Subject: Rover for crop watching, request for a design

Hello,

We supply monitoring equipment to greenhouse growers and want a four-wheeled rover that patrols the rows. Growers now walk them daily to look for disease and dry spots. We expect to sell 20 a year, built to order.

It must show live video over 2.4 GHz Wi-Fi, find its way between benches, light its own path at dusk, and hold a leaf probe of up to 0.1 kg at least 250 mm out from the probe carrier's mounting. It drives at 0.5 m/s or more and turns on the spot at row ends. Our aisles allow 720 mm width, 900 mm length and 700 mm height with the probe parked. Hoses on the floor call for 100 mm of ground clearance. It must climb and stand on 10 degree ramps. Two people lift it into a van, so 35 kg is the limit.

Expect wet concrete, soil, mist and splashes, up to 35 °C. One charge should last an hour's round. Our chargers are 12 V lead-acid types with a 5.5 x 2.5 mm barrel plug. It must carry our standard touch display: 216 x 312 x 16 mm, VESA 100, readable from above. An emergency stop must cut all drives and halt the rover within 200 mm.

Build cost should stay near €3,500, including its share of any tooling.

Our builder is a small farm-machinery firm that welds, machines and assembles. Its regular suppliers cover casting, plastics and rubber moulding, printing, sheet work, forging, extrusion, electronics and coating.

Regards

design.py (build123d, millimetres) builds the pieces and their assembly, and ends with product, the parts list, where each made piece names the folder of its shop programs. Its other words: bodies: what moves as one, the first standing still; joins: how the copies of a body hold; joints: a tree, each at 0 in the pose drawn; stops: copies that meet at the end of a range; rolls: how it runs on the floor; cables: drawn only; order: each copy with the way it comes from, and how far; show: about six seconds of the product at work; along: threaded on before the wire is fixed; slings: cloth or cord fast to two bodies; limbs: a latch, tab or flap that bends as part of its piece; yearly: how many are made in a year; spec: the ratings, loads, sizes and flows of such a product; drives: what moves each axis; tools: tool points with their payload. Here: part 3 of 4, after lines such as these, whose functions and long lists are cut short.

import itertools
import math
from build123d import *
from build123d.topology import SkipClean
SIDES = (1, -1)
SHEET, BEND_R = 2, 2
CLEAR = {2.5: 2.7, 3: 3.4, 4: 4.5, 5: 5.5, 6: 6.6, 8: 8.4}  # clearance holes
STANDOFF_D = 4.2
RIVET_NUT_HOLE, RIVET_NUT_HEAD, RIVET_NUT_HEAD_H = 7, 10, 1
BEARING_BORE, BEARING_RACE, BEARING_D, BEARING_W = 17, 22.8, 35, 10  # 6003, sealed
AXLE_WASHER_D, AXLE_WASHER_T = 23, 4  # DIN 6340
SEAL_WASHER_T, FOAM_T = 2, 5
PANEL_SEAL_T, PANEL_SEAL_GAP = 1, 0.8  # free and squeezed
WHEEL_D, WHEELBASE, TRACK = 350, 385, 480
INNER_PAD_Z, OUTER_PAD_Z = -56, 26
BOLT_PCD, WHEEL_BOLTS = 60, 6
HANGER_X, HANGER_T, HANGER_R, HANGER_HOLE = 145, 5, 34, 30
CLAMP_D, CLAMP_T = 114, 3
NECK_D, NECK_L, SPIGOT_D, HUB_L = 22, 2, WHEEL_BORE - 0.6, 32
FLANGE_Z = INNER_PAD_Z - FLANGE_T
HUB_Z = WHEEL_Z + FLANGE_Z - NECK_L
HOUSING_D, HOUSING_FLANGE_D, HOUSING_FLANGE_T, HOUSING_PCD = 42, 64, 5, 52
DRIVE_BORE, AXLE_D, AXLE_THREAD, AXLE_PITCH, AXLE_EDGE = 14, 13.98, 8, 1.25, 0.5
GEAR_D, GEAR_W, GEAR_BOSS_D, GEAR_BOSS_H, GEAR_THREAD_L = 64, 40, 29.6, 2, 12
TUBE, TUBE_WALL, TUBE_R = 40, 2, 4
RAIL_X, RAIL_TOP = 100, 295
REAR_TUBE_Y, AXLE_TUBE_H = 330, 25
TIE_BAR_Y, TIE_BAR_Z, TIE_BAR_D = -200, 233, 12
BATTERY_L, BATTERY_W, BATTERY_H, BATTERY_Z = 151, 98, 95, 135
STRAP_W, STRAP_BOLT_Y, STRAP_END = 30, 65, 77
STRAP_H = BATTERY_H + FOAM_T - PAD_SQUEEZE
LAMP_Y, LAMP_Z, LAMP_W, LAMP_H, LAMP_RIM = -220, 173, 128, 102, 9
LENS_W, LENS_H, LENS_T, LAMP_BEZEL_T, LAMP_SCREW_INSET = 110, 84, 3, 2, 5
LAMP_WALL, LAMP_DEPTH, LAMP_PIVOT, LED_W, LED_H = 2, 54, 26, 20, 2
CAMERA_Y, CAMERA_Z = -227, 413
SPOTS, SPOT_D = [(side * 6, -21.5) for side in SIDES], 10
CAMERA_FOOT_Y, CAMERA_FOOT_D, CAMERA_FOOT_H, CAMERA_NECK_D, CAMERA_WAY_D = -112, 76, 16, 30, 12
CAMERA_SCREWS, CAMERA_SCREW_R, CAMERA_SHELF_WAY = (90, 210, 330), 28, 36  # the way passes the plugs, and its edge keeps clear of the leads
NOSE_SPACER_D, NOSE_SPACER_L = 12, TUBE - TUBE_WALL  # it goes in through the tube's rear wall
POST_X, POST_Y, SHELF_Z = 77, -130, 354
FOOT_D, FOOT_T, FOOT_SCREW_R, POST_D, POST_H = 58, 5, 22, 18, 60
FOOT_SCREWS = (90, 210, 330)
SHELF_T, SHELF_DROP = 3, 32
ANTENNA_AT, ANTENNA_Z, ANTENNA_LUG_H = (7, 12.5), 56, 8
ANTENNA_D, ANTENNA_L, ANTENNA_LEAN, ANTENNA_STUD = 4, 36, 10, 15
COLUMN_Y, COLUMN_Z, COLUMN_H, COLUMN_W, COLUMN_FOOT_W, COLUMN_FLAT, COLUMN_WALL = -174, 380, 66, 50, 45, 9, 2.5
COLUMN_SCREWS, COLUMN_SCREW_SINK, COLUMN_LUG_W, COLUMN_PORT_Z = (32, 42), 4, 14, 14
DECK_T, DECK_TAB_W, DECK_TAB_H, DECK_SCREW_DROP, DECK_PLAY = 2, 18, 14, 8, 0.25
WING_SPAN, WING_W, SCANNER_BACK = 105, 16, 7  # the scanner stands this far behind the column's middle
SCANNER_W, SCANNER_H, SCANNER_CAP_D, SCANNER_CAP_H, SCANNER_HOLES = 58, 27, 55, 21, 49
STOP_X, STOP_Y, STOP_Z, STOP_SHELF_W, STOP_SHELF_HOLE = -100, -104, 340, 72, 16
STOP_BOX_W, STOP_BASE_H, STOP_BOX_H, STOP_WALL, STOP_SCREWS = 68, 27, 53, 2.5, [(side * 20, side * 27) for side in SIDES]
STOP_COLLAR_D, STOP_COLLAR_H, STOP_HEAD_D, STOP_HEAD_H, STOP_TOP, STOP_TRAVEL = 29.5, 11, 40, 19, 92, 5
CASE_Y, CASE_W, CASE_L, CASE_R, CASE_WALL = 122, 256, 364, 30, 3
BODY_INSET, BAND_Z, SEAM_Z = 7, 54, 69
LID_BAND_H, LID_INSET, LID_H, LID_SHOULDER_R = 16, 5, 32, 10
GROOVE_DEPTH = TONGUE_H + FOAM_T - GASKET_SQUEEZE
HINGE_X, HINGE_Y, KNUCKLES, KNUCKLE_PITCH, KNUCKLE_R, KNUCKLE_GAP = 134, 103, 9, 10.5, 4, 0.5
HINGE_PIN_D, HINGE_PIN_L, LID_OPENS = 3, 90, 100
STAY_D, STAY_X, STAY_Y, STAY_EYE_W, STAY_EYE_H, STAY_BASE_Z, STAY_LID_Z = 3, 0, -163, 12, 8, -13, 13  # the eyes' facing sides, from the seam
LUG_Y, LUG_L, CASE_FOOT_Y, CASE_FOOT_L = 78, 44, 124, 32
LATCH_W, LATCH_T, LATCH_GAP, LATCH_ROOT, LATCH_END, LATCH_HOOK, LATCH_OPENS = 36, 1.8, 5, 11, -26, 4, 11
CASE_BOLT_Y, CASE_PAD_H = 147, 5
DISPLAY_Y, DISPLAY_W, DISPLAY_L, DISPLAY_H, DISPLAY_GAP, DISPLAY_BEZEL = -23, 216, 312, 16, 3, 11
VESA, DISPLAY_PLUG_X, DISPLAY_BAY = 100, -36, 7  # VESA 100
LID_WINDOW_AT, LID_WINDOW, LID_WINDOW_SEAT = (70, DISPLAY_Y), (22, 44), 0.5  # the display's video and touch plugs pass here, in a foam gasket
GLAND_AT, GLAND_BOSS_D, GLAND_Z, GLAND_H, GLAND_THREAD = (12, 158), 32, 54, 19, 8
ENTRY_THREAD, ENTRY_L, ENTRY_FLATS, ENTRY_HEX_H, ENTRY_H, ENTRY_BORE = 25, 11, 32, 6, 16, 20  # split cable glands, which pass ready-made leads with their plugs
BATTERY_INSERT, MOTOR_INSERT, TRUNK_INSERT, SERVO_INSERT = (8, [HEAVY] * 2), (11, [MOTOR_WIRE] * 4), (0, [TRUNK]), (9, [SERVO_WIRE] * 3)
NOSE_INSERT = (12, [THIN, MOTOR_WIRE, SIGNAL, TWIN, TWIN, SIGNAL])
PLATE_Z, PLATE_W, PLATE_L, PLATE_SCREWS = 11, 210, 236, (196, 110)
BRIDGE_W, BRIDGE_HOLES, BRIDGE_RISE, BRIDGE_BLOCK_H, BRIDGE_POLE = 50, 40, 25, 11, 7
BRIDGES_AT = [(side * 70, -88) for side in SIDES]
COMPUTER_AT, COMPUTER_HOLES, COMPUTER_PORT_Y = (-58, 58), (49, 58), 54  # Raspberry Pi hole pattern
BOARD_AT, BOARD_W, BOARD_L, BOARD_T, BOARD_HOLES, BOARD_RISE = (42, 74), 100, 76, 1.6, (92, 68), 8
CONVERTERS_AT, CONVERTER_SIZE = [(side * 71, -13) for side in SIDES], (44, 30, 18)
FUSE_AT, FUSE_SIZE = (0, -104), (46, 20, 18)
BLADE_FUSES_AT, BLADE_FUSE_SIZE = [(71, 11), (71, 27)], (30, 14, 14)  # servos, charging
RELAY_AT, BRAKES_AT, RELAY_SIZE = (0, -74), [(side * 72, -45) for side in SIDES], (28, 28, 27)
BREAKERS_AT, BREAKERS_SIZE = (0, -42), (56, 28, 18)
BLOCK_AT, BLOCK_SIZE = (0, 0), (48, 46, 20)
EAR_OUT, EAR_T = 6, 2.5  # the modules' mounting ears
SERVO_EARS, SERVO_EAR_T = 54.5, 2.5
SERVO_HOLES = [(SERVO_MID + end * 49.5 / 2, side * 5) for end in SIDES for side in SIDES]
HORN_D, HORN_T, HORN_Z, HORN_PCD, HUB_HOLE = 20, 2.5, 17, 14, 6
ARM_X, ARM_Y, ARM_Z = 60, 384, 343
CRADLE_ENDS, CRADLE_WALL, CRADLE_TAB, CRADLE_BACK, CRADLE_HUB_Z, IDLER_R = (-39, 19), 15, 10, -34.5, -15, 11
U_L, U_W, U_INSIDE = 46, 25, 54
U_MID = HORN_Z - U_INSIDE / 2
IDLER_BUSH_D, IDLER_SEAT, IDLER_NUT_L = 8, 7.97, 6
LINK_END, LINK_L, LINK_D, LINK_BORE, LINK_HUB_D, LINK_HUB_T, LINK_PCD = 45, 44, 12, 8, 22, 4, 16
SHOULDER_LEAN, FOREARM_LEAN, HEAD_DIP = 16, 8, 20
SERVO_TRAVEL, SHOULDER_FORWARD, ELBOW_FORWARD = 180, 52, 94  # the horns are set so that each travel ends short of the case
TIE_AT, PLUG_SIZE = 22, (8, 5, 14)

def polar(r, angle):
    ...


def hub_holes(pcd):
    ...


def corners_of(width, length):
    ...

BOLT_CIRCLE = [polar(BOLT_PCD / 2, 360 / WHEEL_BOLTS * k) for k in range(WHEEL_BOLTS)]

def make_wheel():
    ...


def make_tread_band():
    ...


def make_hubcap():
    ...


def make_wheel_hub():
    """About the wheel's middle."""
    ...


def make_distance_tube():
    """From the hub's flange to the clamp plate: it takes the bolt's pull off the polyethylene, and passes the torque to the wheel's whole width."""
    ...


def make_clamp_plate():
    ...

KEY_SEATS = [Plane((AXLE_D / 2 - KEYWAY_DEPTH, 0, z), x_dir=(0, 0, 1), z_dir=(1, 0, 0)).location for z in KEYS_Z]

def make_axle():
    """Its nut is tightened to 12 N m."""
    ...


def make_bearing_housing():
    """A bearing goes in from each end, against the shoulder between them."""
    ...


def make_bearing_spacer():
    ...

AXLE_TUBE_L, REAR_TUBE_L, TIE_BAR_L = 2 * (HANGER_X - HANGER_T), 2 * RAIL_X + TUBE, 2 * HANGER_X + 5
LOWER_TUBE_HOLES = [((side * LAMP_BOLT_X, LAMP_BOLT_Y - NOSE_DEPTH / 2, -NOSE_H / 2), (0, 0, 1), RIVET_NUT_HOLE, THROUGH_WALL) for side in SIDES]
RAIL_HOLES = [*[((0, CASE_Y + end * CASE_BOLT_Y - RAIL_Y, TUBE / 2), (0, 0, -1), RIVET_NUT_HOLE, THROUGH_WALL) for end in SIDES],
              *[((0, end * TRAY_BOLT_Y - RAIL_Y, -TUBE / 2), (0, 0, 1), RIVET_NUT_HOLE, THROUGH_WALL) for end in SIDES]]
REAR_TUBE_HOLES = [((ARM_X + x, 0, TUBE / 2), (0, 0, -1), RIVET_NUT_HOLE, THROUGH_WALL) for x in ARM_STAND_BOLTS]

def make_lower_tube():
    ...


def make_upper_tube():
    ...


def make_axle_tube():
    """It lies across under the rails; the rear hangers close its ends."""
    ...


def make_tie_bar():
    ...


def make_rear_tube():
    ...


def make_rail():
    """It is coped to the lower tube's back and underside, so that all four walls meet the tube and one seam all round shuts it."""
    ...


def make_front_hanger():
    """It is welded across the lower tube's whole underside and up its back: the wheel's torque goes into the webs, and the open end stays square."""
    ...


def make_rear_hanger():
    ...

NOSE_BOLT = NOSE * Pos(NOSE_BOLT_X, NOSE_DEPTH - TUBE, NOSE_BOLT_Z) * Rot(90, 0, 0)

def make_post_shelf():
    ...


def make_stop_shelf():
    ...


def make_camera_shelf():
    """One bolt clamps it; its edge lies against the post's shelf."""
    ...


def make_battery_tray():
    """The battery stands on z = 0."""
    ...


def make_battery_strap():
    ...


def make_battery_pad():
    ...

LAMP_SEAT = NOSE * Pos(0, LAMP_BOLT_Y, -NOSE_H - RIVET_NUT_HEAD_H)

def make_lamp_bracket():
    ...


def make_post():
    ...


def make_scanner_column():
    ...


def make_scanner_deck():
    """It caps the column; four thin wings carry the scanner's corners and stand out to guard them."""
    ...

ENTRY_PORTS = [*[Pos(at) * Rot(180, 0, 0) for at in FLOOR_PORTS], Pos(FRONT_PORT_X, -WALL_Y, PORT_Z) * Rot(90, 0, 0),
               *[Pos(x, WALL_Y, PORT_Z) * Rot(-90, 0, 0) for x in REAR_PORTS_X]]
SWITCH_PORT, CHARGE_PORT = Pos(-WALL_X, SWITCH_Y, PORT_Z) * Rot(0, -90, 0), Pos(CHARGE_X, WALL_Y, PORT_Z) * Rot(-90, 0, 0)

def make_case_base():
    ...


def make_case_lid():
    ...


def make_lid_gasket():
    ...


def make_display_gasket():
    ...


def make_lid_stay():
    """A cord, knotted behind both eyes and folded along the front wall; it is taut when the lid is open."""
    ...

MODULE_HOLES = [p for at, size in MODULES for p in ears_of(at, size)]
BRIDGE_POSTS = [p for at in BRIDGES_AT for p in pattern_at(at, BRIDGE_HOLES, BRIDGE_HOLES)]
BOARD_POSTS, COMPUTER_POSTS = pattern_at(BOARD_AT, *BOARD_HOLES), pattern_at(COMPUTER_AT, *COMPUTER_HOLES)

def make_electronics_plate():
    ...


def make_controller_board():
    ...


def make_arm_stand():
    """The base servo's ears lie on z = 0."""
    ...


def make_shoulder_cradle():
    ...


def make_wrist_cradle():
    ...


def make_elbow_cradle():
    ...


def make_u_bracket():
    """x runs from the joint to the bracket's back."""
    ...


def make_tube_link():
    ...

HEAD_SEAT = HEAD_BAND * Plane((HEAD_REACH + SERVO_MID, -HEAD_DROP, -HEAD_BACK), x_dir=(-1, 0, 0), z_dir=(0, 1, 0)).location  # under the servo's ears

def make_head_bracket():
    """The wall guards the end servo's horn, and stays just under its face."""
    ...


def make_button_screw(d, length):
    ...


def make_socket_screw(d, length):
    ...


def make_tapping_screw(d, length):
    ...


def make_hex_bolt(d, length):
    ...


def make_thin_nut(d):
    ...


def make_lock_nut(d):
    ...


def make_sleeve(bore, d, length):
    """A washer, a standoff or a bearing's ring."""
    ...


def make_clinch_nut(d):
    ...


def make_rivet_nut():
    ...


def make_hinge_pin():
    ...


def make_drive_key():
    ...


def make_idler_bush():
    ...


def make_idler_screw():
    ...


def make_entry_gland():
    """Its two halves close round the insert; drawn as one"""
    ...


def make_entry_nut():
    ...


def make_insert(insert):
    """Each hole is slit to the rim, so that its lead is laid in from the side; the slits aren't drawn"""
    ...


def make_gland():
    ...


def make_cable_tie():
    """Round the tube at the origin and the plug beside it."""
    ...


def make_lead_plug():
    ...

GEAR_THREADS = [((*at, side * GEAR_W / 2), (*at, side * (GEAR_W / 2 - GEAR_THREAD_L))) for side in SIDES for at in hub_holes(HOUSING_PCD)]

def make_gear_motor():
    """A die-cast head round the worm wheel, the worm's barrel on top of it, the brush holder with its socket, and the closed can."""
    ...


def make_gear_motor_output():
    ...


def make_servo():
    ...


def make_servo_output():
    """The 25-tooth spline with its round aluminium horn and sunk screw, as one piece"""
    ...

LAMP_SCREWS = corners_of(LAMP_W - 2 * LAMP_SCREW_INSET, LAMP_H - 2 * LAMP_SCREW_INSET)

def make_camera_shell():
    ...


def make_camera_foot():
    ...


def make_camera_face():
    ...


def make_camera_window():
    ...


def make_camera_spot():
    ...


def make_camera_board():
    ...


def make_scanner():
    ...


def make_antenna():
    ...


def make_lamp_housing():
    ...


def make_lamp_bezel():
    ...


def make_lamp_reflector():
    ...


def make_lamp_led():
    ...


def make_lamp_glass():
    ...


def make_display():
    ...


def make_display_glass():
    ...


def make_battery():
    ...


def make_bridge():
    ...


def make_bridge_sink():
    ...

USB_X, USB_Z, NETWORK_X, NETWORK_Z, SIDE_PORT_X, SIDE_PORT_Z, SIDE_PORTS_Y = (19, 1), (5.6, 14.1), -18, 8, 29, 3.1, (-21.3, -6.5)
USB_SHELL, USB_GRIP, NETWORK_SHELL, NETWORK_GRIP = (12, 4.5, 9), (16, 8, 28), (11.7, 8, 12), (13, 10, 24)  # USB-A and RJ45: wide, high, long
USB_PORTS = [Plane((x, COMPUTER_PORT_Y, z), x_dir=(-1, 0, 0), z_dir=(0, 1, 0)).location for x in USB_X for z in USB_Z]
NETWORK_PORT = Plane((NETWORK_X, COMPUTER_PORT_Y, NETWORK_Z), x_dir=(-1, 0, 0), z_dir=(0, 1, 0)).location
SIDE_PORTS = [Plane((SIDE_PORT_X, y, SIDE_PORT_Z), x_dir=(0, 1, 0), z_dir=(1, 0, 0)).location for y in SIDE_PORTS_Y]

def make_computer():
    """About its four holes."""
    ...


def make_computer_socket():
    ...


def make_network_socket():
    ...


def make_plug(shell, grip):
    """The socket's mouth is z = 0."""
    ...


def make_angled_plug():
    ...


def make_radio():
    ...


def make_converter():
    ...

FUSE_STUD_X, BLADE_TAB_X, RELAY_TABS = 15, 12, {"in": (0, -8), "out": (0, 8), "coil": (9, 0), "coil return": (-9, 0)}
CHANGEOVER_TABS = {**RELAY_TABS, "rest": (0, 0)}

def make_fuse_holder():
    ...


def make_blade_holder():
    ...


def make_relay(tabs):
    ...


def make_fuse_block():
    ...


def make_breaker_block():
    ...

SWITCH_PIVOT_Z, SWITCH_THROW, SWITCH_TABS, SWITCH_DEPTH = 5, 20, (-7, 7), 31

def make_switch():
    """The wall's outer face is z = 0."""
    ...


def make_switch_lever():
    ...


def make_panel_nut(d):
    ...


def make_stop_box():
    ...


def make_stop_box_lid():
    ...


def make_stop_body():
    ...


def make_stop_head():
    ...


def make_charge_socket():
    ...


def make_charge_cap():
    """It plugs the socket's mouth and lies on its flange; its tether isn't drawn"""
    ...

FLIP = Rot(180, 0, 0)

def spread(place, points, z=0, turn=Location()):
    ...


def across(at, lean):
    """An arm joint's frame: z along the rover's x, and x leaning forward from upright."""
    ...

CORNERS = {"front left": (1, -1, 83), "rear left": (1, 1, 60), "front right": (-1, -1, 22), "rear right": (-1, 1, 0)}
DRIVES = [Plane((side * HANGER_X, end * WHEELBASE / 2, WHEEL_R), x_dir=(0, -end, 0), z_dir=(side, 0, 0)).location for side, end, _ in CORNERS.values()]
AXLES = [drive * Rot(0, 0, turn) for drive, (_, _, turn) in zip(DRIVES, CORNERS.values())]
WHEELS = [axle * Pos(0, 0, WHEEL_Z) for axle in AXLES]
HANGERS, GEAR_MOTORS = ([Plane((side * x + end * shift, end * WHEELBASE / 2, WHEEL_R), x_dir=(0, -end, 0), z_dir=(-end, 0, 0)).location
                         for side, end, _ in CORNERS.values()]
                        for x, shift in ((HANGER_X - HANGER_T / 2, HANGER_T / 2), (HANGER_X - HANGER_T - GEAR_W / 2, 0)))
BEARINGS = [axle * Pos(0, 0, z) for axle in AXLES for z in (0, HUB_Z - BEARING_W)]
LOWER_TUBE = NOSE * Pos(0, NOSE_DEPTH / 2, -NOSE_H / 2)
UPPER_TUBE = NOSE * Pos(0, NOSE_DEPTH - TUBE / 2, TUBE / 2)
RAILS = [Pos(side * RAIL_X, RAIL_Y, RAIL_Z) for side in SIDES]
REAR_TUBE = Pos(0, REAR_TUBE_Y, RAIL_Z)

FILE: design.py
RIVETED = [("Lower tube-1", LOWER_TUBE, LOWER_TUBE_HOLES), ("Rail-1", RAILS[0], RAIL_HOLES), ("Rail-2", RAILS[1], RAIL_HOLES),
           ("Rear tube-1", REAR_TUBE, REAR_TUBE_HOLES)]
RIVET_NUTS = [tube * Plane(at, z_dir=way).location * FLIP for _, tube, holes in RIVETED for at, way, _, _ in holes]
LAMP_BOLTS, CASE_BOLTS, TRAY_BOLTS, ARM_BOLTS = (0, 1), (2, 3, 6, 7), (4, 5, 8, 9), (10, 11)
FRAME_BOLTS = [nut * Pos(0, 0, CASE_PAD_H + SEAL_WASHER_T if k in CASE_BOLTS else RIVET_NUT_HEAD_H + SHEET) for k, nut in enumerate(RIVET_NUTS)]

BATTERY = Pos(0, 0, BATTERY_Z)
STRAP_BOLTS = [(0, end * STRAP_BOLT_Y) for end in SIDES]
LAMP = Pos(0, LAMP_Y, LAMP_Z) * Rot(90, 0, 0)
LAMP_PIVOTS = [LAMP * Plane((side * (LENS_W / 2 + SHEET), 0, -LAMP_PIVOT), z_dir=(side, 0, 0)).location for side in SIDES]
CAMERA = Pos(0, CAMERA_Y, CAMERA_Z) * Rot(90, 0, 0)
CAMERA_FOOT = Pos(0, CAMERA_FOOT_Y, SHELF_Z)
POST = Pos(POST_X, POST_Y, SHELF_Z)
ANTENNA = POST * Pos(*ANTENNA_AT, ANTENNA_Z)
COLUMN = Pos(POST_X, COLUMN_Y, COLUMN_Z)
STOP = Pos(STOP_X, STOP_Y, STOP_Z)
DECK = COLUMN * Pos(0, 0, COLUMN_H)
SCANNER = DECK * Pos(0, SCANNER_BACK, DECK_T)
DECK_SCREWS = [DECK * Plane((side * (COLUMN_W / 2 + DECK_PLAY + DECK_T), 0, -DECK_SCREW_DROP), z_dir=(side, 0, 0)).location for side in SIDES]

CASE = Pos(0, CASE_Y, RAIL_TOP)
LID = CASE * Pos(0, 0, SEAM_Z)
DISPLAY = LID * Pos(0, DISPLAY_Y, LID_H + DISPLAY_GAP)
GLAND_PORTS = [(LID * Pos(*GLAND_AT, GLAND_Z), SHEET), (STOP * FLIP, STOP_WALL)]  # with the walls' thickness
GLANDS = [port * Pos(0, 0, PANEL_SEAL_GAP) for port, _ in GLAND_PORTS]
PLATE = CASE * Pos(0, 0, PLATE_Z)
BRIDGES = spread(PLATE, BRIDGES_AT, BRIDGE_RISE)
COMPUTER, BOARD = spread(PLATE, (COMPUTER_AT, BOARD_AT), BOARD_RISE)
FUSE, RELAY, BLOCK, BREAKERS, *CONVERTERS = spread(PLATE, (FUSE_AT, RELAY_AT, BLOCK_AT, BREAKERS_AT, *CONVERTERS_AT), SHEET)
BRAKES = spread(PLATE, BRAKES_AT, SHEET)
BOARD_SCREWS = [*spread(PLATE, BRIDGE_POSTS, BRIDGE_RISE + BOARD_T), *spread(PLATE, BOARD_POSTS, BOARD_RISE + BOARD_T)]
BLADE_FUSES = spread(PLATE, BLADE_FUSES_AT, SHEET)
SCANNER_USB, TOUCH_USB, _, RADIO_USB, NETWORK, POWER_IN, VIDEO_OUT = (COMPUTER * port for port in (*USB_PORTS, NETWORK_PORT, *SIDE_PORTS))
ENTRIES = [CASE * port * Pos(0, 0, PANEL_SEAL_GAP) for port in ENTRY_PORTS]
SWITCH, CHARGE = CASE * SWITCH_PORT, CASE * CHARGE_PORT * Pos(0, 0, PANEL_SEAL_GAP)

ARM_BASE = Pos(ARM_X, ARM_Y, ARM_Z)
SHOULDER_AT = Vector(ARM_X - CRADLE_HUB_Z, ARM_Y, ARM_Z + HORN_Z + CRADLE_WALL)
SHOULDER, LOWER_U = across(SHOULDER_AT, -90), across(SHOULDER_AT, SHOULDER_LEAN)
ELBOW_AT = (LOWER_U * Pos(2 * U_L, 0)).position
UPPER_U, ELBOW = across(ELBOW_AT, SHOULDER_LEAN + 180), across(ELBOW_AT, FOREARM_LEAN + 180)
LINK = ELBOW * Pos(-LINK_END, 0, CRADLE_HUB_Z) * Rot(0, -90, 0)
WRIST_AT = (ELBOW * Pos(-2 * LINK_END - LINK_L, 0)).position
WRIST, HEAD = across(WRIST_AT, FOREARM_LEAN), across(WRIST_AT, -90 - HEAD_DIP)
TOOL = HEAD * HEAD_SEAT
SERVOS, HORNS = [ARM_BASE, SHOULDER, ELBOW, WRIST, TOOL], [ARM_BASE, LOWER_U, UPPER_U, HEAD, TOOL]
U_JOINT = LOWER_U * Pos(U_L, 0, U_MID) * Rot(0, 90, 0)
HORN_SCREWS = [place for horn in HORNS[:4] for place in spread(horn, hub_holes(HORN_PCD), HORN_Z + SHEET)]
LINK_SCREWS = [*spread(LINK, hub_holes(LINK_PCD), -SHEET, FLIP), *spread(LINK, hub_holes(LINK_PCD), LINK_L + SHEET)]
ARM_SCREWS = [*[place for servo in SERVOS for place in spread(servo, SERVO_HOLES, SERVO_EAR_T)], *spread(U_JOINT, hub_holes(HORN_PCD), SHEET)]
ARM_NUTS = [*[place for servo in SERVOS for place in spread(servo, SERVO_HOLES, -SHEET, FLIP * Rot(0, 0, 30))],
            *spread(U_JOINT, hub_holes(HORN_PCD), -SHEET, FLIP)]
IDLERS = [servo * Pos(0, 0, CRADLE_BACK) for servo in (SHOULDER, ELBOW)]
TIE = LINK * Pos(0, 0, TIE_AT) * Rot(0, 0, 135)
PLUG = TIE * Pos(0, (LINK_D + PLUG_SIZE[1]) / 2)

if __name__ == "__main__":
    wheel, tread_band, hubcap = make_wheel(), make_tread_band(), make_hubcap()
    wheel_hub, clamp_plate, distance_tube = make_wheel_hub(), make_clamp_plate(), make_distance_tube()
    axle, bearing_housing, bearing_spacer, tie_bar = make_axle(), make_bearing_housing(), make_bearing_spacer(), make_tie_bar()
    lower_tube, upper_tube, axle_tube, rear_tube, rail = make_lower_tube(), make_upper_tube(), make_axle_tube(), make_rear_tube(), make_rail()
    front_hanger, rear_hanger, post_shelf = make_front_hanger(), make_rear_hanger(), make_post_shelf()
    battery_tray, battery_strap, lamp_bracket, camera_shelf = make_battery_tray(), make_battery_strap(), make_lamp_bracket(), make_camera_shelf()
    stop_shelf, display_gasket = make_stop_shelf(), make_display_gasket()
    post, scanner_column, scanner_deck = make_post(), make_scanner_column(), make_scanner_deck()
    case_base, case_lid, lid_gasket, lid_stay = make_case_base(), make_case_lid(), make_lid_gasket(), make_lid_stay()
    electronics_plate, controller_board = make_electronics_plate(), make_controller_board()
    arm_stand, u_bracket, tube_link, head_bracket = make_arm_stand(), make_u_bracket(), make_tube_link(), make_head_bracket()
    shoulder_cradle, elbow_cradle, wrist_cradle = make_shoulder_cradle(), make_elbow_cradle(), make_wrist_cradle()

    gear_motor, gear_motor_output, drive_key, housing_screw = make_gear_motor(), make_gear_motor_output(), make_drive_key(), make_socket_screw(5, 20)
    inner_ring, outer_ring = make_sleeve(BEARING_BORE, BEARING_RACE, BEARING_W), make_sleeve(BEARING_RACE + 0.5, BEARING_D, BEARING_W)
    wheel_bolt, wheel_nut = make_hex_bolt(5, 100), make_lock_nut(5)
    axle_nut, axle_washer = make_lock_nut(AXLE_THREAD), make_sleeve(CLEAR[AXLE_THREAD], AXLE_WASHER_D, AXLE_WASHER_T)
    rivet_nut, frame_bolt, case_washer = make_rivet_nut(), make_button_screw(5, 20), make_sleeve(5.3, 15, SEAL_WASHER_T)
    battery, battery_pad, strap_screw, strap_nut = make_battery(), make_battery_pad(), make_button_screw(5, 10), make_clinch_nut(5)
    lamp_housing, lamp_led, lamp_glass, lamp_bezel = make_lamp_housing(), make_lamp_led(), make_lamp_glass(), make_lamp_bezel()
    lamp_reflector, lamp_screw, pivot_screw = make_lamp_reflector(), make_button_screw(3, 6), make_hex_bolt(5, 10)
    camera_shell, camera_face, camera_board = make_camera_shell(), make_camera_face(), make_camera_board()
    camera_window, camera_spot, camera_foot = make_camera_window(), make_camera_spot(), make_camera_foot()
    camera_screw, nose_bolt, nose_nut = make_button_screw(4, 10), make_hex_bolt(6, 55), make_lock_nut(6)
    nose_spacer = make_sleeve(6.4, NOSE_SPACER_D, NOSE_SPACER_L)
    scanner, antenna, antenna_nut = make_scanner(), make_antenna(), make_lock_nut(5)
    foot_screw, scanner_screw = make_button_screw(3, 8), make_button_screw(3, 6)
    column_screw, deck_screw = make_tapping_screw(3.5, 25), make_tapping_screw(3.5, 9.5)
    hinge_pin, gland, gland_nut = make_hinge_pin(), make_gland(), make_thin_nut(GLAND_THREAD)
    display, display_glass, display_screw, display_washer = make_display(), make_display_glass(), make_button_screw(4, 14), make_sleeve(4.3, 12, SEAL_WASHER_T)
    switch, switch_lever, switch_nut = make_switch(), make_switch_lever(), make_panel_nut(12)
    charge_socket, charge_nut, charge_cap = make_charge_socket(), make_panel_nut(12), make_charge_cap()
    panel_seal, entry_seal, gland_seal = (make_sleeve(bore, d, PANEL_SEAL_T) for bore, d in ((12, 15), (ENTRY_THREAD, 30), (GLAND_THREAD, 11)))
    entry_gland, entry_nut = make_entry_gland(), make_entry_nut()

    battery_insert, motor_insert, nose_insert, trunk_insert, servo_insert = map(make_insert, (BATTERY_INSERT, MOTOR_INSERT, NOSE_INSERT, TRUNK_INSERT,
                                                                                              SERVO_INSERT))
    stop_box, stop_box_lid, stop_body, stop_head, stop_screw = make_stop_box(), make_stop_box_lid(), make_stop_body(), make_stop_head(), make_button_screw(4, 8)
    bridge, bridge_sink, computer, computer_socket = make_bridge(), make_bridge_sink(), make_computer(), make_computer_socket()
    network_socket, network_plug, usb_plug = make_network_socket(), make_plug(NETWORK_SHELL, NETWORK_GRIP), make_plug(USB_SHELL, USB_GRIP)
    radio, power_plug, video_plug = make_radio(), make_angled_plug(), make_angled_plug()
    servo_converter, logic_converter, fuse_holder, fuse_block = make_converter(), make_converter(), make_fuse_holder(), make_fuse_block()
    relay, brake_relay, breaker_block = make_relay(RELAY_TABS), make_relay(CHANGEOVER_TABS), make_breaker_block()
    bridge_standoff, board_standoff = make_sleeve(3, STANDOFF_D, BRIDGE_RISE), make_sleeve(3, STANDOFF_D, BOARD_RISE)
    computer_standoff = make_sleeve(2.5, STANDOFF_D, BOARD_RISE)
    board_screw, computer_screw, module_screw, module_nut = make_button_screw(3, 6), make_button_screw(2.5, 6), make_button_screw(3, 8), make_clinch_nut(3)
    plate_screw, servo_fuse, charge_fuse = make_tapping_screw(3.5, 9.5), make_blade_holder(), make_blade_holder()
    servo, servo_output, shoulder_servo, shoulder_output = make_servo(), make_servo_output(), make_servo(), make_servo_output()
    horn_screw, link_screw, arm_screw = make_button_screw(3, 5), make_button_screw(3, 6), make_button_screw(3, 10)
    arm_nut, idler_nut = make_lock_nut(3), make_sleeve(3, STANDOFF_D, IDLER_NUT_L)
    idler_bush, idler_screw, cable_tie, lead_plug = make_idler_bush(), make_idler_screw(), make_cable_tie(), make_lead_plug()

    assembly = Compound(children=[
        LOWER_TUBE * lower_tube,  # Lower tube-1
        UPPER_TUBE * upper_tube,  # Upper tube-1
        *[place * rail for place in RAILS],  # Rail
        Pos(0, WHEELBASE / 2, RAIL_TOP - TUBE - AXLE_TUBE_H / 2) * axle_tube,  # Axle tube-1
        REAR_TUBE * rear_tube,  # Rear tube-1
        *[place * front_hanger for place in HANGERS[::2]],  # Front hanger
        *[place * rear_hanger for place in HANGERS[1::2]],  # Rear hanger
        Pos(-TIE_BAR_L / 2, TIE_BAR_Y, TIE_BAR_Z) * Rot(0, 90, 0) * tie_bar,  # Tie bar-1
        POST * post_shelf,  # Post shelf-1
        STOP * stop_shelf,  # Stop shelf-1
        *[place * rivet_nut for place in RIVET_NUTS],  # Rivet nut
        *[place * frame_bolt for place in FRAME_BOLTS],  # Frame bolt
        *[place * gear_motor for place in GEAR_MOTORS],  # Gear motor
        *[place * Pos(0, 0, -HANGER_T - GEAR_W / 2) * gear_motor_output for place in AXLES],  # Gear motor output
        *[place * bearing_housing for place in DRIVES],  # Bearing housing
        *[place * housing_screw for drive in DRIVES for place in spread(drive, hub_holes(HOUSING_PCD), HOUSING_FLANGE_T)],  # Housing screw
        *[place * axle for place in AXLES],  # Axle
        *[place * seat * drive_key for place in AXLES for seat in KEY_SEATS],  # Drive key
        *[place * inner_ring for place in BEARINGS],  # Inner ring
        *[place * outer_ring for place in BEARINGS],  # Outer ring
        *[place * Pos(0, 0, BEARING_W) * bearing_spacer for place in AXLES],  # Bearing spacer
        *[place * Pos(0, 0, HUB_Z + HUB_L) * axle_washer for place in AXLES],  # Axle washer
        *[place * Pos(0, 0, HUB_Z + HUB_L + AXLE_WASHER_T) * axle_nut for place in AXLES],  # Axle nut
        *[place * wheel for place in WHEELS],  # Wheel
        *[place * tread_band for place in WHEELS],  # Tread band
        *[place * wheel_hub for place in WHEELS],  # Wheel hub
        *[place * Pos(0, 0, OUTER_PAD_Z) * clamp_plate for place in WHEELS],  # Clamp plate
        *[place * distance_tube for centre in WHEELS for place in spread(centre, BOLT_CIRCLE, INNER_PAD_Z)],  # Distance tube
        *[place * wheel_bolt for centre in WHEELS for place in spread(centre, BOLT_CIRCLE, FLANGE_Z, FLIP)],  # Wheel bolt
        *[place * wheel_nut for centre in WHEELS for place in spread(centre, BOLT_CIRCLE, OUTER_PAD_Z + CLAMP_T)],  # Wheel nut
        *[place * hubcap for place in WHEELS],  # Hubcap
        BATTERY * battery_tray,  # Battery tray-1
        BATTERY * battery,  # Battery-1
        BATTERY * battery_strap,  # Battery strap-1
        BATTERY * Pos(0, 0, STRAP_H - FOAM_T) * battery_pad,  # Battery pad-1
        *[place * strap_screw for place in spread(BATTERY, STRAP_BOLTS, SHEET)],  # Strap screw
        *[place * strap_nut for place in spread(BATTERY, STRAP_BOLTS, -SHEET, FLIP)],  # Strap nut
        LAMP_SEAT * lamp_bracket,  # Lamp bracket-1
        LAMP * lamp_housing,  # Lamp housing-1
        LAMP * lamp_reflector,  # Lamp reflector-1
        LAMP * lamp_led,  # Lamp LED-1
        LAMP * lamp_glass,  # Lamp glass-1
        LAMP * lamp_bezel,  # Lamp bezel-1
        *[place * lamp_screw for place in spread(LAMP, LAMP_SCREWS)],  # Lamp screw
        *[place * pivot_screw for place in LAMP_PIVOTS],  # Pivot screw
        CAMERA_FOOT * camera_shelf,  # Camera shelf-1
        CAMERA_FOOT * camera_foot,  # Camera foot-1
        CAMERA * camera_shell,  # Camera shell-1
        CAMERA * camera_face,  # Camera face-1
        CAMERA * camera_board,  # Camera board-1
        CAMERA * camera_window,  # Camera window-1
        *[place * camera_spot for place in spread(CAMERA, SPOTS)],  # Camera spot
        *[place * camera_screw for place in spread(CAMERA_FOOT, [polar(CAMERA_SCREW_R, a) for a in CAMERA_SCREWS], -SHELF_T, FLIP)],  # Camera screw
        NOSE_BOLT * nose_bolt,  # Nose bolt-1
        NOSE_BOLT * Pos(0, 0, -TUBE) * nose_spacer,  # Nose spacer-1
        NOSE_BOLT * Pos(0, 0, -TUBE - SHELF_T) * FLIP * nose_nut,  # Nose nut-1
        POST * post,  # Post-1
        *[place * foot_screw for place in spread(POST, [polar(FOOT_SCREW_R, a) for a in FOOT_SCREWS], FOOT_T)],  # Foot screw
        ANTENNA * antenna,  # Antenna-1
        ANTENNA * Pos(0, 0, -ANTENNA_LUG_H) * FLIP * Rot(0, 0, 15) * antenna_nut,  # Antenna nut-1
        COLUMN * scanner_column,  # Scanner column-1
        *[POST * Pos(0, POST_D / 2 - COLUMN_SCREW_SINK, z) * Rot(-90, 0, 0) * column_screw for z in COLUMN_SCREWS],  # Column screw
        DECK * scanner_deck,  # Scanner deck-1
        *[place * deck_screw for place in DECK_SCREWS],  # Deck screw
        SCANNER * scanner,  # Scanner-1
        *[place * scanner_screw for place in spread(SCANNER, corners_of(SCANNER_HOLES, SCANNER_HOLES), -DECK_T, FLIP)],  # Scanner screw
        CASE * case_base,  # Case base-1
        *[RIVET_NUTS[k] * Pos(0, 0, CASE_PAD_H) * case_washer for k in CASE_BOLTS],  # Case washer
        *[place * entry_gland for place in ENTRIES],  # Entry gland
        *[CASE * port * entry_seal for port in ENTRY_PORTS],  # Entry seal
        *[CASE * port * Pos(0, 0, -CASE_WALL) * FLIP * entry_nut for port in ENTRY_PORTS],  # Entry nut
        ENTRIES[0] * battery_insert,  # Battery insert-1
        *[place * motor_insert for place in ENTRIES[1:3]],  # Motor insert
        ENTRIES[3] * nose_insert,  # Nose insert-1
        ENTRIES[4] * trunk_insert,  # Trunk insert-1
        ENTRIES[5] * servo_insert,  # Servo insert-1
        SWITCH * switch,  # Main switch-1
        SWITCH * switch_lever,  # Switch lever-1
        SWITCH * Pos(0, 0, PANEL_SEAL_GAP) * switch_nut,  # Switch nut-1
        *[CASE * port * panel_seal for port in (SWITCH_PORT, CHARGE_PORT)],  # Panel seal
        STOP * stop_box,  # Stop box-1
        STOP * stop_box_lid,  # Stop box lid-1
        STOP * stop_body,  # Stop button-1
        STOP * stop_head,  # Stop head-1
        *[place * stop_screw for place in spread(STOP, STOP_SCREWS, STOP_WALL)],  # Stop screw
        CHARGE * charge_socket,  # Charge socket-1
        CHARGE * charge_cap,  # Charge cap-1
        CASE * CHARGE_PORT * Pos(0, 0, -CASE_WALL) * FLIP * charge_nut,  # Charge nut-1
        PLATE * electronics_plate,  # Electronics plate-1
        *[place * plate_screw for place in spread(PLATE, corners_of(*PLATE_SCREWS), SHEET)],  # Plate screw
        *[place * bridge_standoff for place in spread(PLATE, BRIDGE_POSTS)],  # Bridge standoff
        *[place * board_standoff for place in spread(PLATE, BOARD_POSTS)],  # Board standoff
        *[place * computer_standoff for place in spread(PLATE, COMPUTER_POSTS)],  # Computer standoff
        *[place * module_nut for place in spread(PLATE, MODULE_HOLES, 0, FLIP)],  # Module nut
        *[place * bridge for place in BRIDGES],  # Bridge
        *[place * bridge_sink for place in BRIDGES],  # Bridge sink
        BOARD * controller_board,  # Controller board-1
        COMPUTER * computer,  # Computer-1
        *[COMPUTER * Pos(x, 0) * computer_socket for x in USB_X],  # Computer socket
        COMPUTER * network_socket,  # Network socket-1
        NETWORK * network_plug,  # Network plug-1
        *[place * usb_plug for place in (SCANNER_USB, TOUCH_USB)],  # USB plug
        RADIO_USB * radio,  # Radio-1
        POWER_IN * power_plug,  # Power plug-1
        VIDEO_OUT * video_plug,  # Video plug-1
        FUSE * fuse_holder,  # Main fuse-1
        BLADE_FUSES[0] * servo_fuse,  # Servo fuse-1
        BLADE_FUSES[1] * charge_fuse,  # Charge fuse-1
        RELAY * relay,  # Drive relay-1
        *[place * brake_relay for place in BRAKES],  # Brake relay
        BREAKERS * breaker_block,  # Breaker block-1
        BLOCK * fuse_block,  # Fuse block-1
        CONVERTERS[0] * servo_converter,  # Servo converter-1
        CONVERTERS[1] * logic_converter,  # Logic converter-1
        *[place * board_screw for place in BOARD_SCREWS],  # Board screw
        *[place * computer_screw for place in spread(PLATE, COMPUTER_POSTS, BOARD_RISE + 1.4)],  # Computer screw
        *[place * module_screw for place in spread(PLATE, MODULE_HOLES, SHEET + EAR_T)],  # Module screw
        LID * case_lid,  # Case lid-1
        LID * Pos(0, 0, GROOVE_DEPTH - FOAM_T) * lid_gasket,  # Lid gasket-1
        LID * Pos(STAY_X, STAY_Y) * lid_stay,  # Lid stay-1
        *[LID * Pos(HINGE_X, end * (HINGE_Y + HINGE_PIN_L / 2)) * Rot(end * 90, 0, 0) * hinge_pin for end in SIDES],  # Hinge pin
        LID * Pos(*LID_WINDOW_AT, LID_H - LID_WINDOW_SEAT) * display_gasket,  # Display gasket-1
        DISPLAY * display,  # Display-1
        DISPLAY * display_glass,  # Display glass-1
        *[place * display_screw for place in spread(DISPLAY, corners_of(VESA, VESA), -DISPLAY_GAP - CASE_WALL - SEAL_WASHER_T, FLIP)],  # Display screw
        *[place * display_washer for place in spread(DISPLAY, corners_of(VESA, VESA), -DISPLAY_GAP - CASE_WALL, FLIP)],  # Display washer
        *[place * gland for place in GLANDS],  # Gland
        *[port * gland_seal for port, _ in GLAND_PORTS],  # Gland seal
        *[port * Pos(0, 0, -wall) * FLIP * gland_nut for port, wall in GLAND_PORTS],  # Gland nut
        ARM_BASE * arm_stand,  # Arm stand-1
        *[place * servo for place in SERVOS[:1] + SERVOS[2:]],  # Servo
        *[place * servo_output for place in HORNS[:1] + HORNS[2:]],  # Servo output
        SHOULDER * shoulder_servo,  # Shoulder servo-1
        LOWER_U * shoulder_output,  # Shoulder output-1
        SHOULDER * shoulder_cradle,  # Shoulder cradle-1
        *[place * u_bracket for place in (LOWER_U, UPPER_U)],  # U bracket
        ELBOW * elbow_cradle,  # Elbow cradle-1
        LINK * tube_link,  # Tube link-1
        WRIST * wrist_cradle,  # Wrist cradle-1
        HEAD * head_bracket,  # Head bracket-1
        *[place * horn_screw for place in HORN_SCREWS],  # Horn screw
        *[place * link_screw for place in LINK_SCREWS],  # Link screw
        *[place * arm_screw for place in ARM_SCREWS],  # Arm screw
        *[place * arm_nut for place in ARM_NUTS],  # Arm nut
        *[place * Pos(0, 0, HORN_Z - U_INSIDE) * idler_bush for place in (LOWER_U, UPPER_U)],  # Idler bush
        *[place * FLIP * idler_screw for place in IDLERS],  # Idler screw
        *[place * idler_nut for place in IDLERS],  # Idler nut
        PLUG * lead_plug,  # Lead plug-1
        TIE * cable_tie,  # Cable tie-1
    ])


def point(place, x=0, y=0, z=0):
    return (place * Pos(x, y, z)).position


def listed(vector):
    return [round(v, 4) for v in vector]


def axis_of(place, way=1):
    return listed(place.z_axis.direction * way)


def copies(name, count, group=0):
    """The copies of one corner or one joint, where each has count of them."""
    return [f"{name}-{group * count + k + 1}" for k in range(count)]


def made(material, finish, *names):
    return {name: {"folder": name.lower().replace(" ", "_"), "material": material, "finish": finish} for name in names}


def unit(bought, parts):
    return {name: {"bought": bought, "material": material, "finish": finish, "grams": grams, **(more[0] if more else {})}
            for name, (material, finish, grams, *more) in parts.items()}


def threads(d, pitch, *spans, male=False):
    return {"threads": [{"male": male, "d": d, "pitch": pitch, "from": list(a), "to": list(b)} for a, b in spans]}


def upright(points, z0, z1):
    return [((x, y, z0), (x, y, z1)) for x, y in points]


NYLON, POLYETHYLENE = "PA12", "HDPE"
SHEET_ALLOY, BAR_ALLOY = "aluminium 5052-H32", "aluminium 6061-T6"
STEEL, PLATE_STEEL, AXLE_STEEL = "mild steel S235", "structural steel S355", "alloy steel 42CrMo4"
BLACK, POWDER, ANODISED = "#1c1d1f plastic", "#101113 paint", "#17181a anodised aluminium"
HORN_THREADS = threads(3, 0.5, *upright(hub_holes(HORN_PCD), HORN_Z, HORN_Z - HORN_T))
LAMP_THREADS = {"threads": [*threads(5, 0.8, *[((side * LENS_W / 2, 0, -LAMP_PIVOT), (side * (LENS_W / 2 - 10), 0, -LAMP_PIVOT)) for side in SIDES])["threads"],
                            *threads(3, 0.5, *upright(LAMP_SCREWS, -LAMP_BEZEL_T, 1 - LAMP_RIM))["threads"]]}
# Nuts on bolts have nylon inserts; screws in tapped holes, clinch nuts and rivet nuts are set with medium thread-locker.
STANDARD = {"Housing screw": "ISO4762 M5x20", "Inner ring": "BEARING 6003", "Outer ring": "BEARING 6003", "Wheel bolt": "ISO4017 M5x100",
            "Wheel nut": "ISO7040 M5", "Axle nut": "ISO7040 M8", "Frame bolt": "ISO7380 M5x20", "Strap screw": "ISO7380 M5x10",
            "Strap nut": "CLINCH M5", "Pivot screw": "ISO4017 M5x10", "Lamp screw": "ISO7380 M3x6", "Camera screw": "ISO7380 M4x10",
            "Nose bolt": "ISO4017 M6x55", "Nose nut": "ISO7040 M6", "Foot screw": "ISO7380 M3x8", "Antenna nut": "ISO7040 M5",
            "Column screw": "TAPPING 3.5x25", "Deck screw": "TAPPING 3.5x9.5", "Scanner screw": "ISO7380 M3x6", "Plate screw": "TAPPING 3.5x9.5",
            "Bridge standoff": "STANDOFF M3x25", "Board standoff": "STANDOFF M3x8", "Computer standoff": "STANDOFF M2.5x8", "Module nut": "CLINCH M3",
            "Board screw": "ISO7380 M3x6", "Computer screw": "ISO7380 M2.5x6", "Module screw": "ISO7380 M3x8", "Display screw": "ISO7380 M4x14",
            "Gland nut": "ISO4035 M8", "Horn screw": "ISO7380 M3x5", "Link screw": "ISO7380 M3x6", "Arm screw": "ISO7380 M3x10",
            "Arm nut": "ISO10511 M3", "Idler nut": "STANDOFF M3x6", "Stop screw": "ISO7380 M4x8"}
BLACKENED = ("Horn screw", "Link screw", "Arm screw", "Arm nut", "Foot screw", "Deck screw", "Scanner screw", "Column screw", "Antenna nut",
             "Pivot screw", "Housing screw", "Wheel nut", "Axle nut")
FINISHES = {**dict.fromkeys(BLACKENED, "blackened steel"), "Lamp screw": "zinc steel"}
PIECES = {
    **made(POLYETHYLENE, "#18191b plastic", "Wheel"),
    **made("rubber NR", "#202123 rubber", "Tread band"),
    **made(NYLON, "#e9e7df plastic", "Hubcap"),
    **made(NYLON, BLACK, "Post", "Scanner column", "Scanner deck", "Case base", "Case lid"),
    **made(STEEL, POWDER, "Lower tube", "Upper tube", "Axle tube", "Rear tube", "Rail", "Tie bar", "Post shelf", "Stop shelf"),
    **made(PLATE_STEEL, POWDER, "Front hanger", "Rear hanger"),
    **made(STEEL, POWDER, "Camera shelf", "Lamp bracket", "Arm stand"),
    **made(SHEET_ALLOY, POWDER, "Battery tray", "Battery strap"),
    **made(SHEET_ALLOY, ANODISED, "Shoulder cradle", "Elbow cradle", "Wrist cradle", "U bracket", "Head bracket", "Clamp plate"),
    **made(BAR_ALLOY, ANODISED, "Wheel hub", "Bearing housing"),
    **made(AXLE_STEEL, "zinc steel", "Axle"),
    **made(STEEL, "blackened steel", "Bearing spacer"),
    **made(BAR_ALLOY, "aluminium", "Tube link", "Distance tube"),
    **made(SHEET_ALLOY, "aluminium", "Electronics plate"),
    **made("foam", "black foam", "Lid gasket", "Display gasket", "Battery pad"),
    **made("FR4", "green", "Controller board"),
    **{name: {"bought": size, **({"finish": FINISHES[name]} if name in FINISHES else {})} for name, size in STANDARD.items()},
    **unit("worm gear motor 12 V, 62:1, keyed hollow shaft 14 mm, IP54, 9 N m at 30 rpm and 6 A, 35 N m at 26 A stalled", {
        "Gear motor": ("aluminium", "#1b1c1e paint", 1200, threads(5, 0.8, *GEAR_THREADS)), "Gear motor output": ("steel", "blackened steel", 100)}),
    **unit("parallel key DIN6885 A 5 x 5 x 25, steel C45", {"Drive key": ("steel C45", "steel", 4.7)}),
    **unit("clamping washer DIN6340 M8, 23 x 4, hardened steel", {"Axle washer": ("hardened steel", "blackened steel", 11)}),
    **unit("blind rivet nut M5, flat head, sheet 0.5-3, steel", {"Rivet nut": ("zinc steel", "zinc steel", 2, threads(5, 0.8, *upright([(0, 0)], -6.5, -12)))}),
    **unit("sealing washer M5, 15 x 2, steel with a bonded EPDM face", {"Case washer": ("zinc steel", "zinc steel", 1.4)}),  # drawn as one ring
    **unit("sealing washer M4, 12 x 2, steel with a bonded EPDM face", {"Display washer": ("zinc steel", "zinc steel", 0.9)}),  # drawn as one ring
    **unit("round spacer for M6, 12 x 38, zinc steel", {"Nose spacer": ("zinc steel", "zinc steel", 24)}),
    **unit("hinge pin 3 x 90, knurled at one end, stainless", {"Hinge pin": ("stainless steel 304", "steel", 5)}),
    **unit("braided polyester cord 3 mm, 1.5 kN", {"Lid stay": ("polyester cord", "black fabric", 2, {"flexible": True})}),
    **unit("sealed lead battery 12 V 12 Ah, 151 x 98 x 95", {"Battery": ("ABS", "#2a2c2f plastic", 3700)}),
    **unit("LED flood lamp 12 V 10 W, IP65", {
        "Lamp housing": ("aluminium", POWDER, 300, LAMP_THREADS),
        "Lamp reflector": ("aluminium", "#dfe6da paint", 15), "Lamp LED": ("aluminium", "#efe7a8 plastic", 3),
        "Lamp glass": ("glass", "clear", 75), "Lamp bezel": ("aluminium", POWDER, 20)}),
    **unit("bullet network camera 12 V 4 W with two spot lights, IP67", {
        "Camera shell": ("aluminium", "#eef0f3 paint", 190),
        "Camera foot": ("aluminium", "#eef0f3 paint", 140, threads(4, 0.7, *upright([polar(CAMERA_SCREW_R, a) for a in CAMERA_SCREWS], 0, 10))),
        "Camera face": ("PC", "#141517 plastic", 30), "Camera board": ("FR4", "#15171a plastic", 30), "Camera window": ("glass", "#4b5056 glass", 4),
        "Camera spot": ("PC", "#9aa0a6 plastic", 0.3)}),
    **unit("360 degree laser scanner under a fixed cap, 5 V 1.5 W, USB",
           {"Scanner": ("PC", "#1d1e20 plastic", 130, threads(3, 0.5, *upright(corners_of(SCANNER_HOLES, SCANNER_HOLES), 0, 6)))}),
    **unit("rod antenna 2.4 GHz with M5 stud, open-ended coax and RP-SMA crimp plug",
           {"Antenna": ("brass", BLACK, 6, threads(5, 0.8, *upright([(0, 0)], 0, -ANTENNA_STUD), male=True))}),
    **unit("touch display 14 inch, HDMI, USB touch, 5 V 6 W, VESA 100", {
        "Display": ("ABS", "#2b2c2f plastic", 620, threads(4, 0.7, *upright(corners_of(VESA, VESA), 0, 8))), "Display glass": ("glass", "#77756f glass", 280)}),
    **unit("nylon cable gland M8, cable 2.5 to 4 mm, IP68",
           {"Gland": ("pa6", "black plastic", 2, threads(GLAND_THREAD, 1.25, *upright([(0, 0)], 0, -7), male=True))}),
    **unit("split cable gland M25 x 1.5 for leads with plugs, nylon, IP66",
           {"Entry gland": ("pa6", "black plastic", 10, threads(ENTRY_THREAD, 1.5, *upright([(0, 0)], 0, -ENTRY_L), male=True))}),
    **unit("gland locknut M25 x 1.5, nylon", {"Entry nut": ("pa6", "black plastic", 2.6, threads(ENTRY_THREAD, 1.5, *upright([(0, 0)], 0, ENTRY_HEX_H)))}),
    **unit("slit gland insert M25, two holes of 4.5, EPDM", {"Battery insert": ("rubber EPDM", "black rubber", 4.7)}),
    **unit("slit gland insert M25, four holes of 2.6, EPDM", {"Motor insert": ("rubber EPDM", "black rubber", 4.9)}),
    **unit("slit gland insert M25, six holes of 2 to 4, EPDM", {"Nose insert": ("rubber EPDM", "black rubber", 4.4)}),
    **unit("slit gland insert M25, one hole of 7, EPDM", {"Trunk insert": ("rubber EPDM", "black rubber", 4.6)}),
    **unit("slit gland insert M25, three holes of 2.4, EPDM", {"Servo insert": ("rubber EPDM", "black rubber", 5)}),
    **unit("flat sealing ring 12 x 15 x 1, EPDM", {"Panel seal": ("rubber EPDM", "black rubber", 0.08)}),
    **unit("flat sealing ring 25 x 30 x 1, EPDM", {"Entry seal": ("rubber EPDM", "black rubber", 0.26)}),
    **unit("flat sealing ring 8 x 11 x 1, EPDM", {"Gland seal": ("rubber EPDM", "black rubber", 0.05)}),
    **unit("toggle switch M12, on-off, 50 A 12 V DC", {
        "Main switch": ("thermoset plastic", "black plastic", 25, threads(12, 1, *upright([(0, 0)], -CASE_WALL, 9), male=True)),
        "Switch lever": ("brass", "chrome", 5)}),
    **unit("panel nut M12 x 1", {name: ("brass", "nickel", 2, threads(12, 1, *upright([(0, 0)], 0, 3))) for name in ("Switch nut", "Charge nut")}),
    **unit("emergency stop in a box 68 x 68 with a floor entry, 40 mm head, twist to release, 1 NC, IP65", {
        "Stop box": ("ABS", BLACK, 60), "Stop box lid": ("ABS", "yellow plastic", 40), "Stop button": ("pa6", "black plastic", 14),
        "Stop head": ("pa6", "red plastic", 14)}),
    **unit("rubber sealing cap for a barrel socket 5.5", {"Charge cap": ("rubber EPDM", "black rubber", 0.8)}),
    **unit("two-pole barrel charging socket 5.5 x 2.5, M12, 24 V 5 A",
           {"Charge socket": ("pa6", "black plastic", 2.6, threads(12, 1, *upright([(0, 0)], 0, -14), male=True))}),
    **unit("H-bridge module BTS7960, 12 V 43 A, with heat sink", {"Bridge": ("FR4", "#1d4f9c plastic", 25), "Bridge sink": ("aluminium", "aluminium", 42)}),
    **unit("single-board computer Raspberry Pi 4, 5 V 3 A", {
        "Computer": ("FR4", "#1f7a3d plastic", 32), "Computer socket": ("steel", "nickel", 5), "Network socket": ("steel", "nickel", 5)}),
    **unit("USB Wi-Fi adapter 2.4 GHz with RP-SMA socket, 5 V 0.3 A", {"Radio": ("ABS", "black plastic", 8)}),
    **unit("USB plug, USB-A, moulded on its lead", {"USB plug": ("PVC", "black plastic", 6)}),
    **unit("network plug RJ45 with boot, on its lead", {"Network plug": ("PC", "black plastic", 4)}),
    **unit("angled USB-C plug, moulded on its lead, 3 A", {"Power plug": ("PVC", "black plastic", 3)}),
    **unit("angled micro-HDMI plug, moulded on its lead", {"Video plug": ("PVC", "black plastic", 3)}),
    **unit("fuse holder with MIDI fuse 40 A 32 V", {"Main fuse": ("pa6", "#b3261e plastic", 35)}),
    **unit("holder with blade fuse 7.5 A 32 V", {"Servo fuse": ("pa6", "black plastic", 10)}),
    **unit("holder with blade fuse 5 A 32 V", {"Charge fuse": ("pa6", "black plastic", 10)}),
    **unit("automotive relay, coil 12 V 0.15 A, contact 40 A", {"Drive relay": ("pa6", "black plastic", 35)}),
    **unit("automotive changeover relay, coil 12 V 0.15 A, contacts 40 A and 30 A", {"Brake relay": ("pa6", "black plastic", 35)}),
    **unit("fuse block 12 V, twice two ways with minus buses, with four self-resetting thermal breakers 7.5 A",
           {"Breaker block": ("pa6", "#3a3d42 plastic", 80)}),
    **unit("fuse block 12 V, four ways for blade fuses 2 to 10 A, with minus bus", {"Fuse block": ("pa6", "#3a3d42 plastic", 90)}),
    **unit("step-down converter 12 V to 6 V 10 A, potted", {"Servo converter": ("aluminium", "aluminium", 55)}),
    **unit("step-down converter 12 V to 5 V 5 A, potted", {"Logic converter": ("aluminium", "aluminium", 50)}),
    **unit("standard hobby servo MG996R with round aluminium horn, 180 deg, 1 N m and 2 A at 6 V",
           {"Servo": ("pa6, glass-filled", "#1a191e plastic", 53.8), "Servo output": ("aluminium", ANODISED, 3.2, HORN_THREADS)}),
    **unit("standard hobby servo DS3218 with round aluminium horn, 180 deg, 1.8 N m and 2.6 A at 6 V",
           {"Shoulder servo": ("pa6, glass-filled", "#1a191e plastic", 58.8), "Shoulder output": ("aluminium", ANODISED, 3.2, HORN_THREADS)}),
    **unit("flanged sintered bush 4 x 8 x 4, flange 12 x 2", {"Idler bush": ("sintered bronze SINT-A50, oil-soaked", "bronze, brass-coloured", 1.8)}),
    **unit("shoulder screw 4 x 6, M3, 12.9",
           {"Idler screw": ("alloy steel 12.9", "blackened steel", 1.7, threads(3, 0.5, *upright([(0, 0)], -1.5, -7), male=True))}),
    **unit("keyed six-way plug for two servo leads", {"Lead plug": ("pa6", "black plastic", 1)}),
    **unit("cable tie 2.5 x 100, nylon, 80 N", {"Cable tie": ("pa66", "black plastic", 0.3, {"flexible": True})}),
}

# The gear motor gives 9 N m at 6 A, and 14 N m at the controller's limit of 9 A. At 30 rpm the rover makes 0.55 m/s.
WHEEL_RATED, WHEEL_PEAK, WHEEL_SPEED = 9, 14, 180
BODIES, JOINS, JOINTS, MOTOR_DRIVES = {"frame": []}, [], [], []
for k, corner in enumerate(CORNERS):
    n, name = k + 1, f"{corner} wheel"
    BODIES[name] = [*[f"{piece}-{n}" for piece in ("Axle", "Gear motor output", "Bearing spacer", "Wheel hub", "Axle washer", "Axle nut", "Wheel",
                                                   "Tread band", "Clamp plate", "Hubcap")],
                    *copies("Inner ring", 2, k), *copies("Drive key", 2, k),
                    *[copy for piece in ("Distance tube", "Wheel bolt", "Wheel nut") for copy in copies(piece, WHEEL_BOLTS, k)]]
    JOINTS.append({"name": name, "type": "hinge", "on": "frame", "moves": name, "at": listed(AXLES[k].position), "axis": [1, 0, 0]})
    MOTOR_DRIVES.append({"joint": name, "by": [f"Gear motor-{n}", f"Gear motor output-{n}"], "rated": WHEEL_RATED, "peak": WHEEL_PEAK,
                         "speed": WHEEL_SPEED, "brake": False})
    JOINS += [[f"Tread band-{n}", f"Wheel-{n}", "press"],  # it is stretched over the crown and its keys
              [f"Hubcap-{n}", f"Clamp plate-{n}", "snap"],  # about 35 N at its windows pull it off
              *[[ring, f"Axle-{n}", "press"] for ring in copies("Inner ring", 2, k)]]

HANGER_NAMES = ["Front hanger-1", "Rear hanger-1", "Front hanger-2", "Rear hanger-2"]

ON_PLATE = [*copies("Bridge standoff", 8), *copies("Board standoff", 4), *copies("Computer standoff", 4), *copies("Module nut", len(MODULE_HOLES))]
INSERTS = ["Battery insert-1", *copies("Motor insert", 2), "Nose insert-1", "Trunk insert-1", "Servo insert-1"]
SOCKETS = [*copies("Computer socket", 2), "Network socket-1"]
REAR_PLUGS = {"USB plug-1": SOCKETS[0], "USB plug-2": SOCKETS[0], "Radio-1": SOCKETS[1], "Network plug-1": SOCKETS[2]}
SIDE_PLUGS = {"Power plug-1": "Computer-1", "Video plug-1": "Computer-1"}
JOINS += [  # the frame is MIG welded in a jig, then powder coated
    *[[name, "Lower tube-1", "weld"] for name in ("Upper tube-1", "Rail-1", "Rail-2", *HANGER_NAMES[::2])],
    *[[name, f"Rail-{n}", "weld"] for n in (1, 2) for name in ("Axle tube-1", "Rear tube-1")],
    *[[name, across_it, "weld"] for name, across_it in zip(HANGER_NAMES, ("Tie bar-1", "Axle tube-1") * 2)],
    *[[name, "Upper tube-1", "weld"] for name in ("Post shelf-1", "Stop shelf-1")],
    # A rivet nut's neck folds behind the tube's wall; it is drawn before setting
    *[[f"Rivet nut-{k + 1}", tube, "crimp"] for k, tube in enumerate(name for name, _, holes in RIVETED for _ in holes)],
    *[[name, "Battery tray-1", "press"] for name in copies("Strap nut", 2)], *[[name, "Electronics plate-1", "press"] for name in ON_PLATE],
    *[[name, f"Entry gland-{k + 1}", "press"] for k, name in enumerate(INSERTS)],
    ["Charge cap-1", "Charge socket-1", "press"], ["Idler nut-1", "Shoulder cradle-1", "press"], ["Idler nut-2", "Elbow cradle-1", "press"],
    *[[name, "Case base-1", "press"] for name in copies("Hinge pin", 2)],
    *[[name, "Case lid-1", "glue"] for name in ("Lid gasket-1", "Display gasket-1")], ["Battery pad-1", "Battery strap-1", "glue"],
    *[[f"Idler bush-{n}", f"U bracket-{n}", "press"] for n in (1, 2)],
    *[[name, "Computer-1", "solder"] for name in SOCKETS],
    *[[plug, socket, "press"] for plug, socket in {**REAR_PLUGS, **SIDE_PLUGS}.items()],
    # The lamp comes with its glass clamped on a silicone bead and its reflector and LED screwed down on paste
    *[[name, "Lamp housing-1", "glue"] for name in ("Lamp glass-1", "Lamp reflector-1", "Lamp LED-1")],
    ["Lid stay-1", "Case base-1", "tie"], ["Lid stay-1", "Case lid-1", "tie"], ["Cable tie-1", "Tube link-1", "tie"], ["Cable tie-1", "Lead plug-1", "tie"]]


def ear_fixings(k):
    return [*copies("Arm screw", 4, k), *copies("Arm nut", 4, k)]


BODIES.update({
    "lid": ["Case lid-1", "Lid gasket-1", "Display-1", "Display glass-1", *copies("Display screw", 4), *copies("Display washer", 4), "Gland-1",
            "Display gasket-1", "Gland seal-1", "Gland nut-1"],
    "switch lever": ["Switch lever-1"],
    "stop head": ["Stop head-1"],
    "turret": ["Servo output-1", "Shoulder cradle-1", *copies("Horn screw", 4), "Shoulder servo-1", *ear_fixings(1), "Idler screw-1", "Idler nut-1"],
    "upper arm": ["Shoulder output-1", "Servo output-2", *copies("U bracket", 2), *copies("Idler bush", 2), *copies("Horn screw", 4, 1),
                  *copies("Horn screw", 4, 2), *ear_fixings(5)],
    "forearm": ["Servo-2", "Elbow cradle-1", *ear_fixings(2), "Idler screw-2", "Idler nut-2", "Tube link-1", *copies("Link screw", 8), "Wrist cradle-1",
                "Servo-3", *ear_fixings(3), "Lead plug-1", "Cable tie-1"],
    "head": ["Servo output-3", "Head bracket-1", *copies("Horn screw", 4, 3), "Servo-4", *ear_fixings(4)],
    "tool flange": ["Servo output-4"]})
ARM = [  # joint, from, to, servo's place, range, case and output, stall torque at 6 V
    ("base", "frame", "turret", ARM_BASE, [-90, 90], ["Servo-1", "Servo output-1"], 1),
    ("shoulder", "turret", "upper arm", SHOULDER, [SHOULDER_FORWARD - SERVO_TRAVEL, SHOULDER_FORWARD], ["Shoulder servo-1", "Shoulder output-1"], 1.8),
    ("elbow", "upper arm", "forearm", ELBOW, [ELBOW_FORWARD - SERVO_TRAVEL, ELBOW_FORWARD], ["Servo-2", "Servo output-2"], 1),
    ("wrist", "forearm", "head", WRIST, [-30, 150], ["Servo-3", "Servo output-3"], 1),
    ("tool", "head", "tool flange", TOOL, [-90, 90], ["Servo-4", "Servo output-4"], 1)]
LATCHES = {"front latch": -LUG_Y, "rear latch": LUG_Y}
# The lamp's tilt is set once and clamped by its two pivot screws; it has no joint
JOINTS += [
    # Each servo has its whole 180 degrees. With shoulder and elbow both far forward the head would meet the display; the controller avoids that.
    *[{"name": name, "type": "hinge", "on": on, "moves": moves, "at": listed(place.position), "axis": axis_of(place), "range": span}
      for name, on, moves, place, span, _, _ in ARM],
    {"name": "lid", "type": "hinge", "on": "frame", "moves": "lid", "at": listed(point(LID, HINGE_X)), "axis": [0, 1, 0], "range": [0, LID_OPENS],
     "after": dict.fromkeys(LATCHES, LATCH_OPENS), "holds_by": "hand"},  # open, it leans past upright and hangs on its cord
    {"name": "main switch", "type": "hinge", "on": "frame", "moves": "switch lever", "at": listed(point(SWITCH, z=SWITCH_PIVOT_Z)), "axis": [0, 1, 0],
     "range": [0, SWITCH_THROW], "holds_by": ["Switch lever-1", "Main switch-1"]},
    {"name": "stop button", "type": "slide", "on": "frame", "moves": "stop head", "at": listed(point(STOP, z=STOP_TOP)), "axis": [0, 0, -1],
     "range": [0, STOP_TRAVEL], "holds_by": ["Stop head-1", "Stop button-1"]}]  # it latches when pressed; the twist that frees it has no joint


def put(names, way=None, travel=30, **more):
    names = [names] if isinstance(names, str) else names
    return {"put": names, **({"from": list(way), "travel": travel} if way else {}), **more}


def group(name, steps, way, travel):
    return [{"group": name, "steps": steps}, put("@" + name, way, travel)]
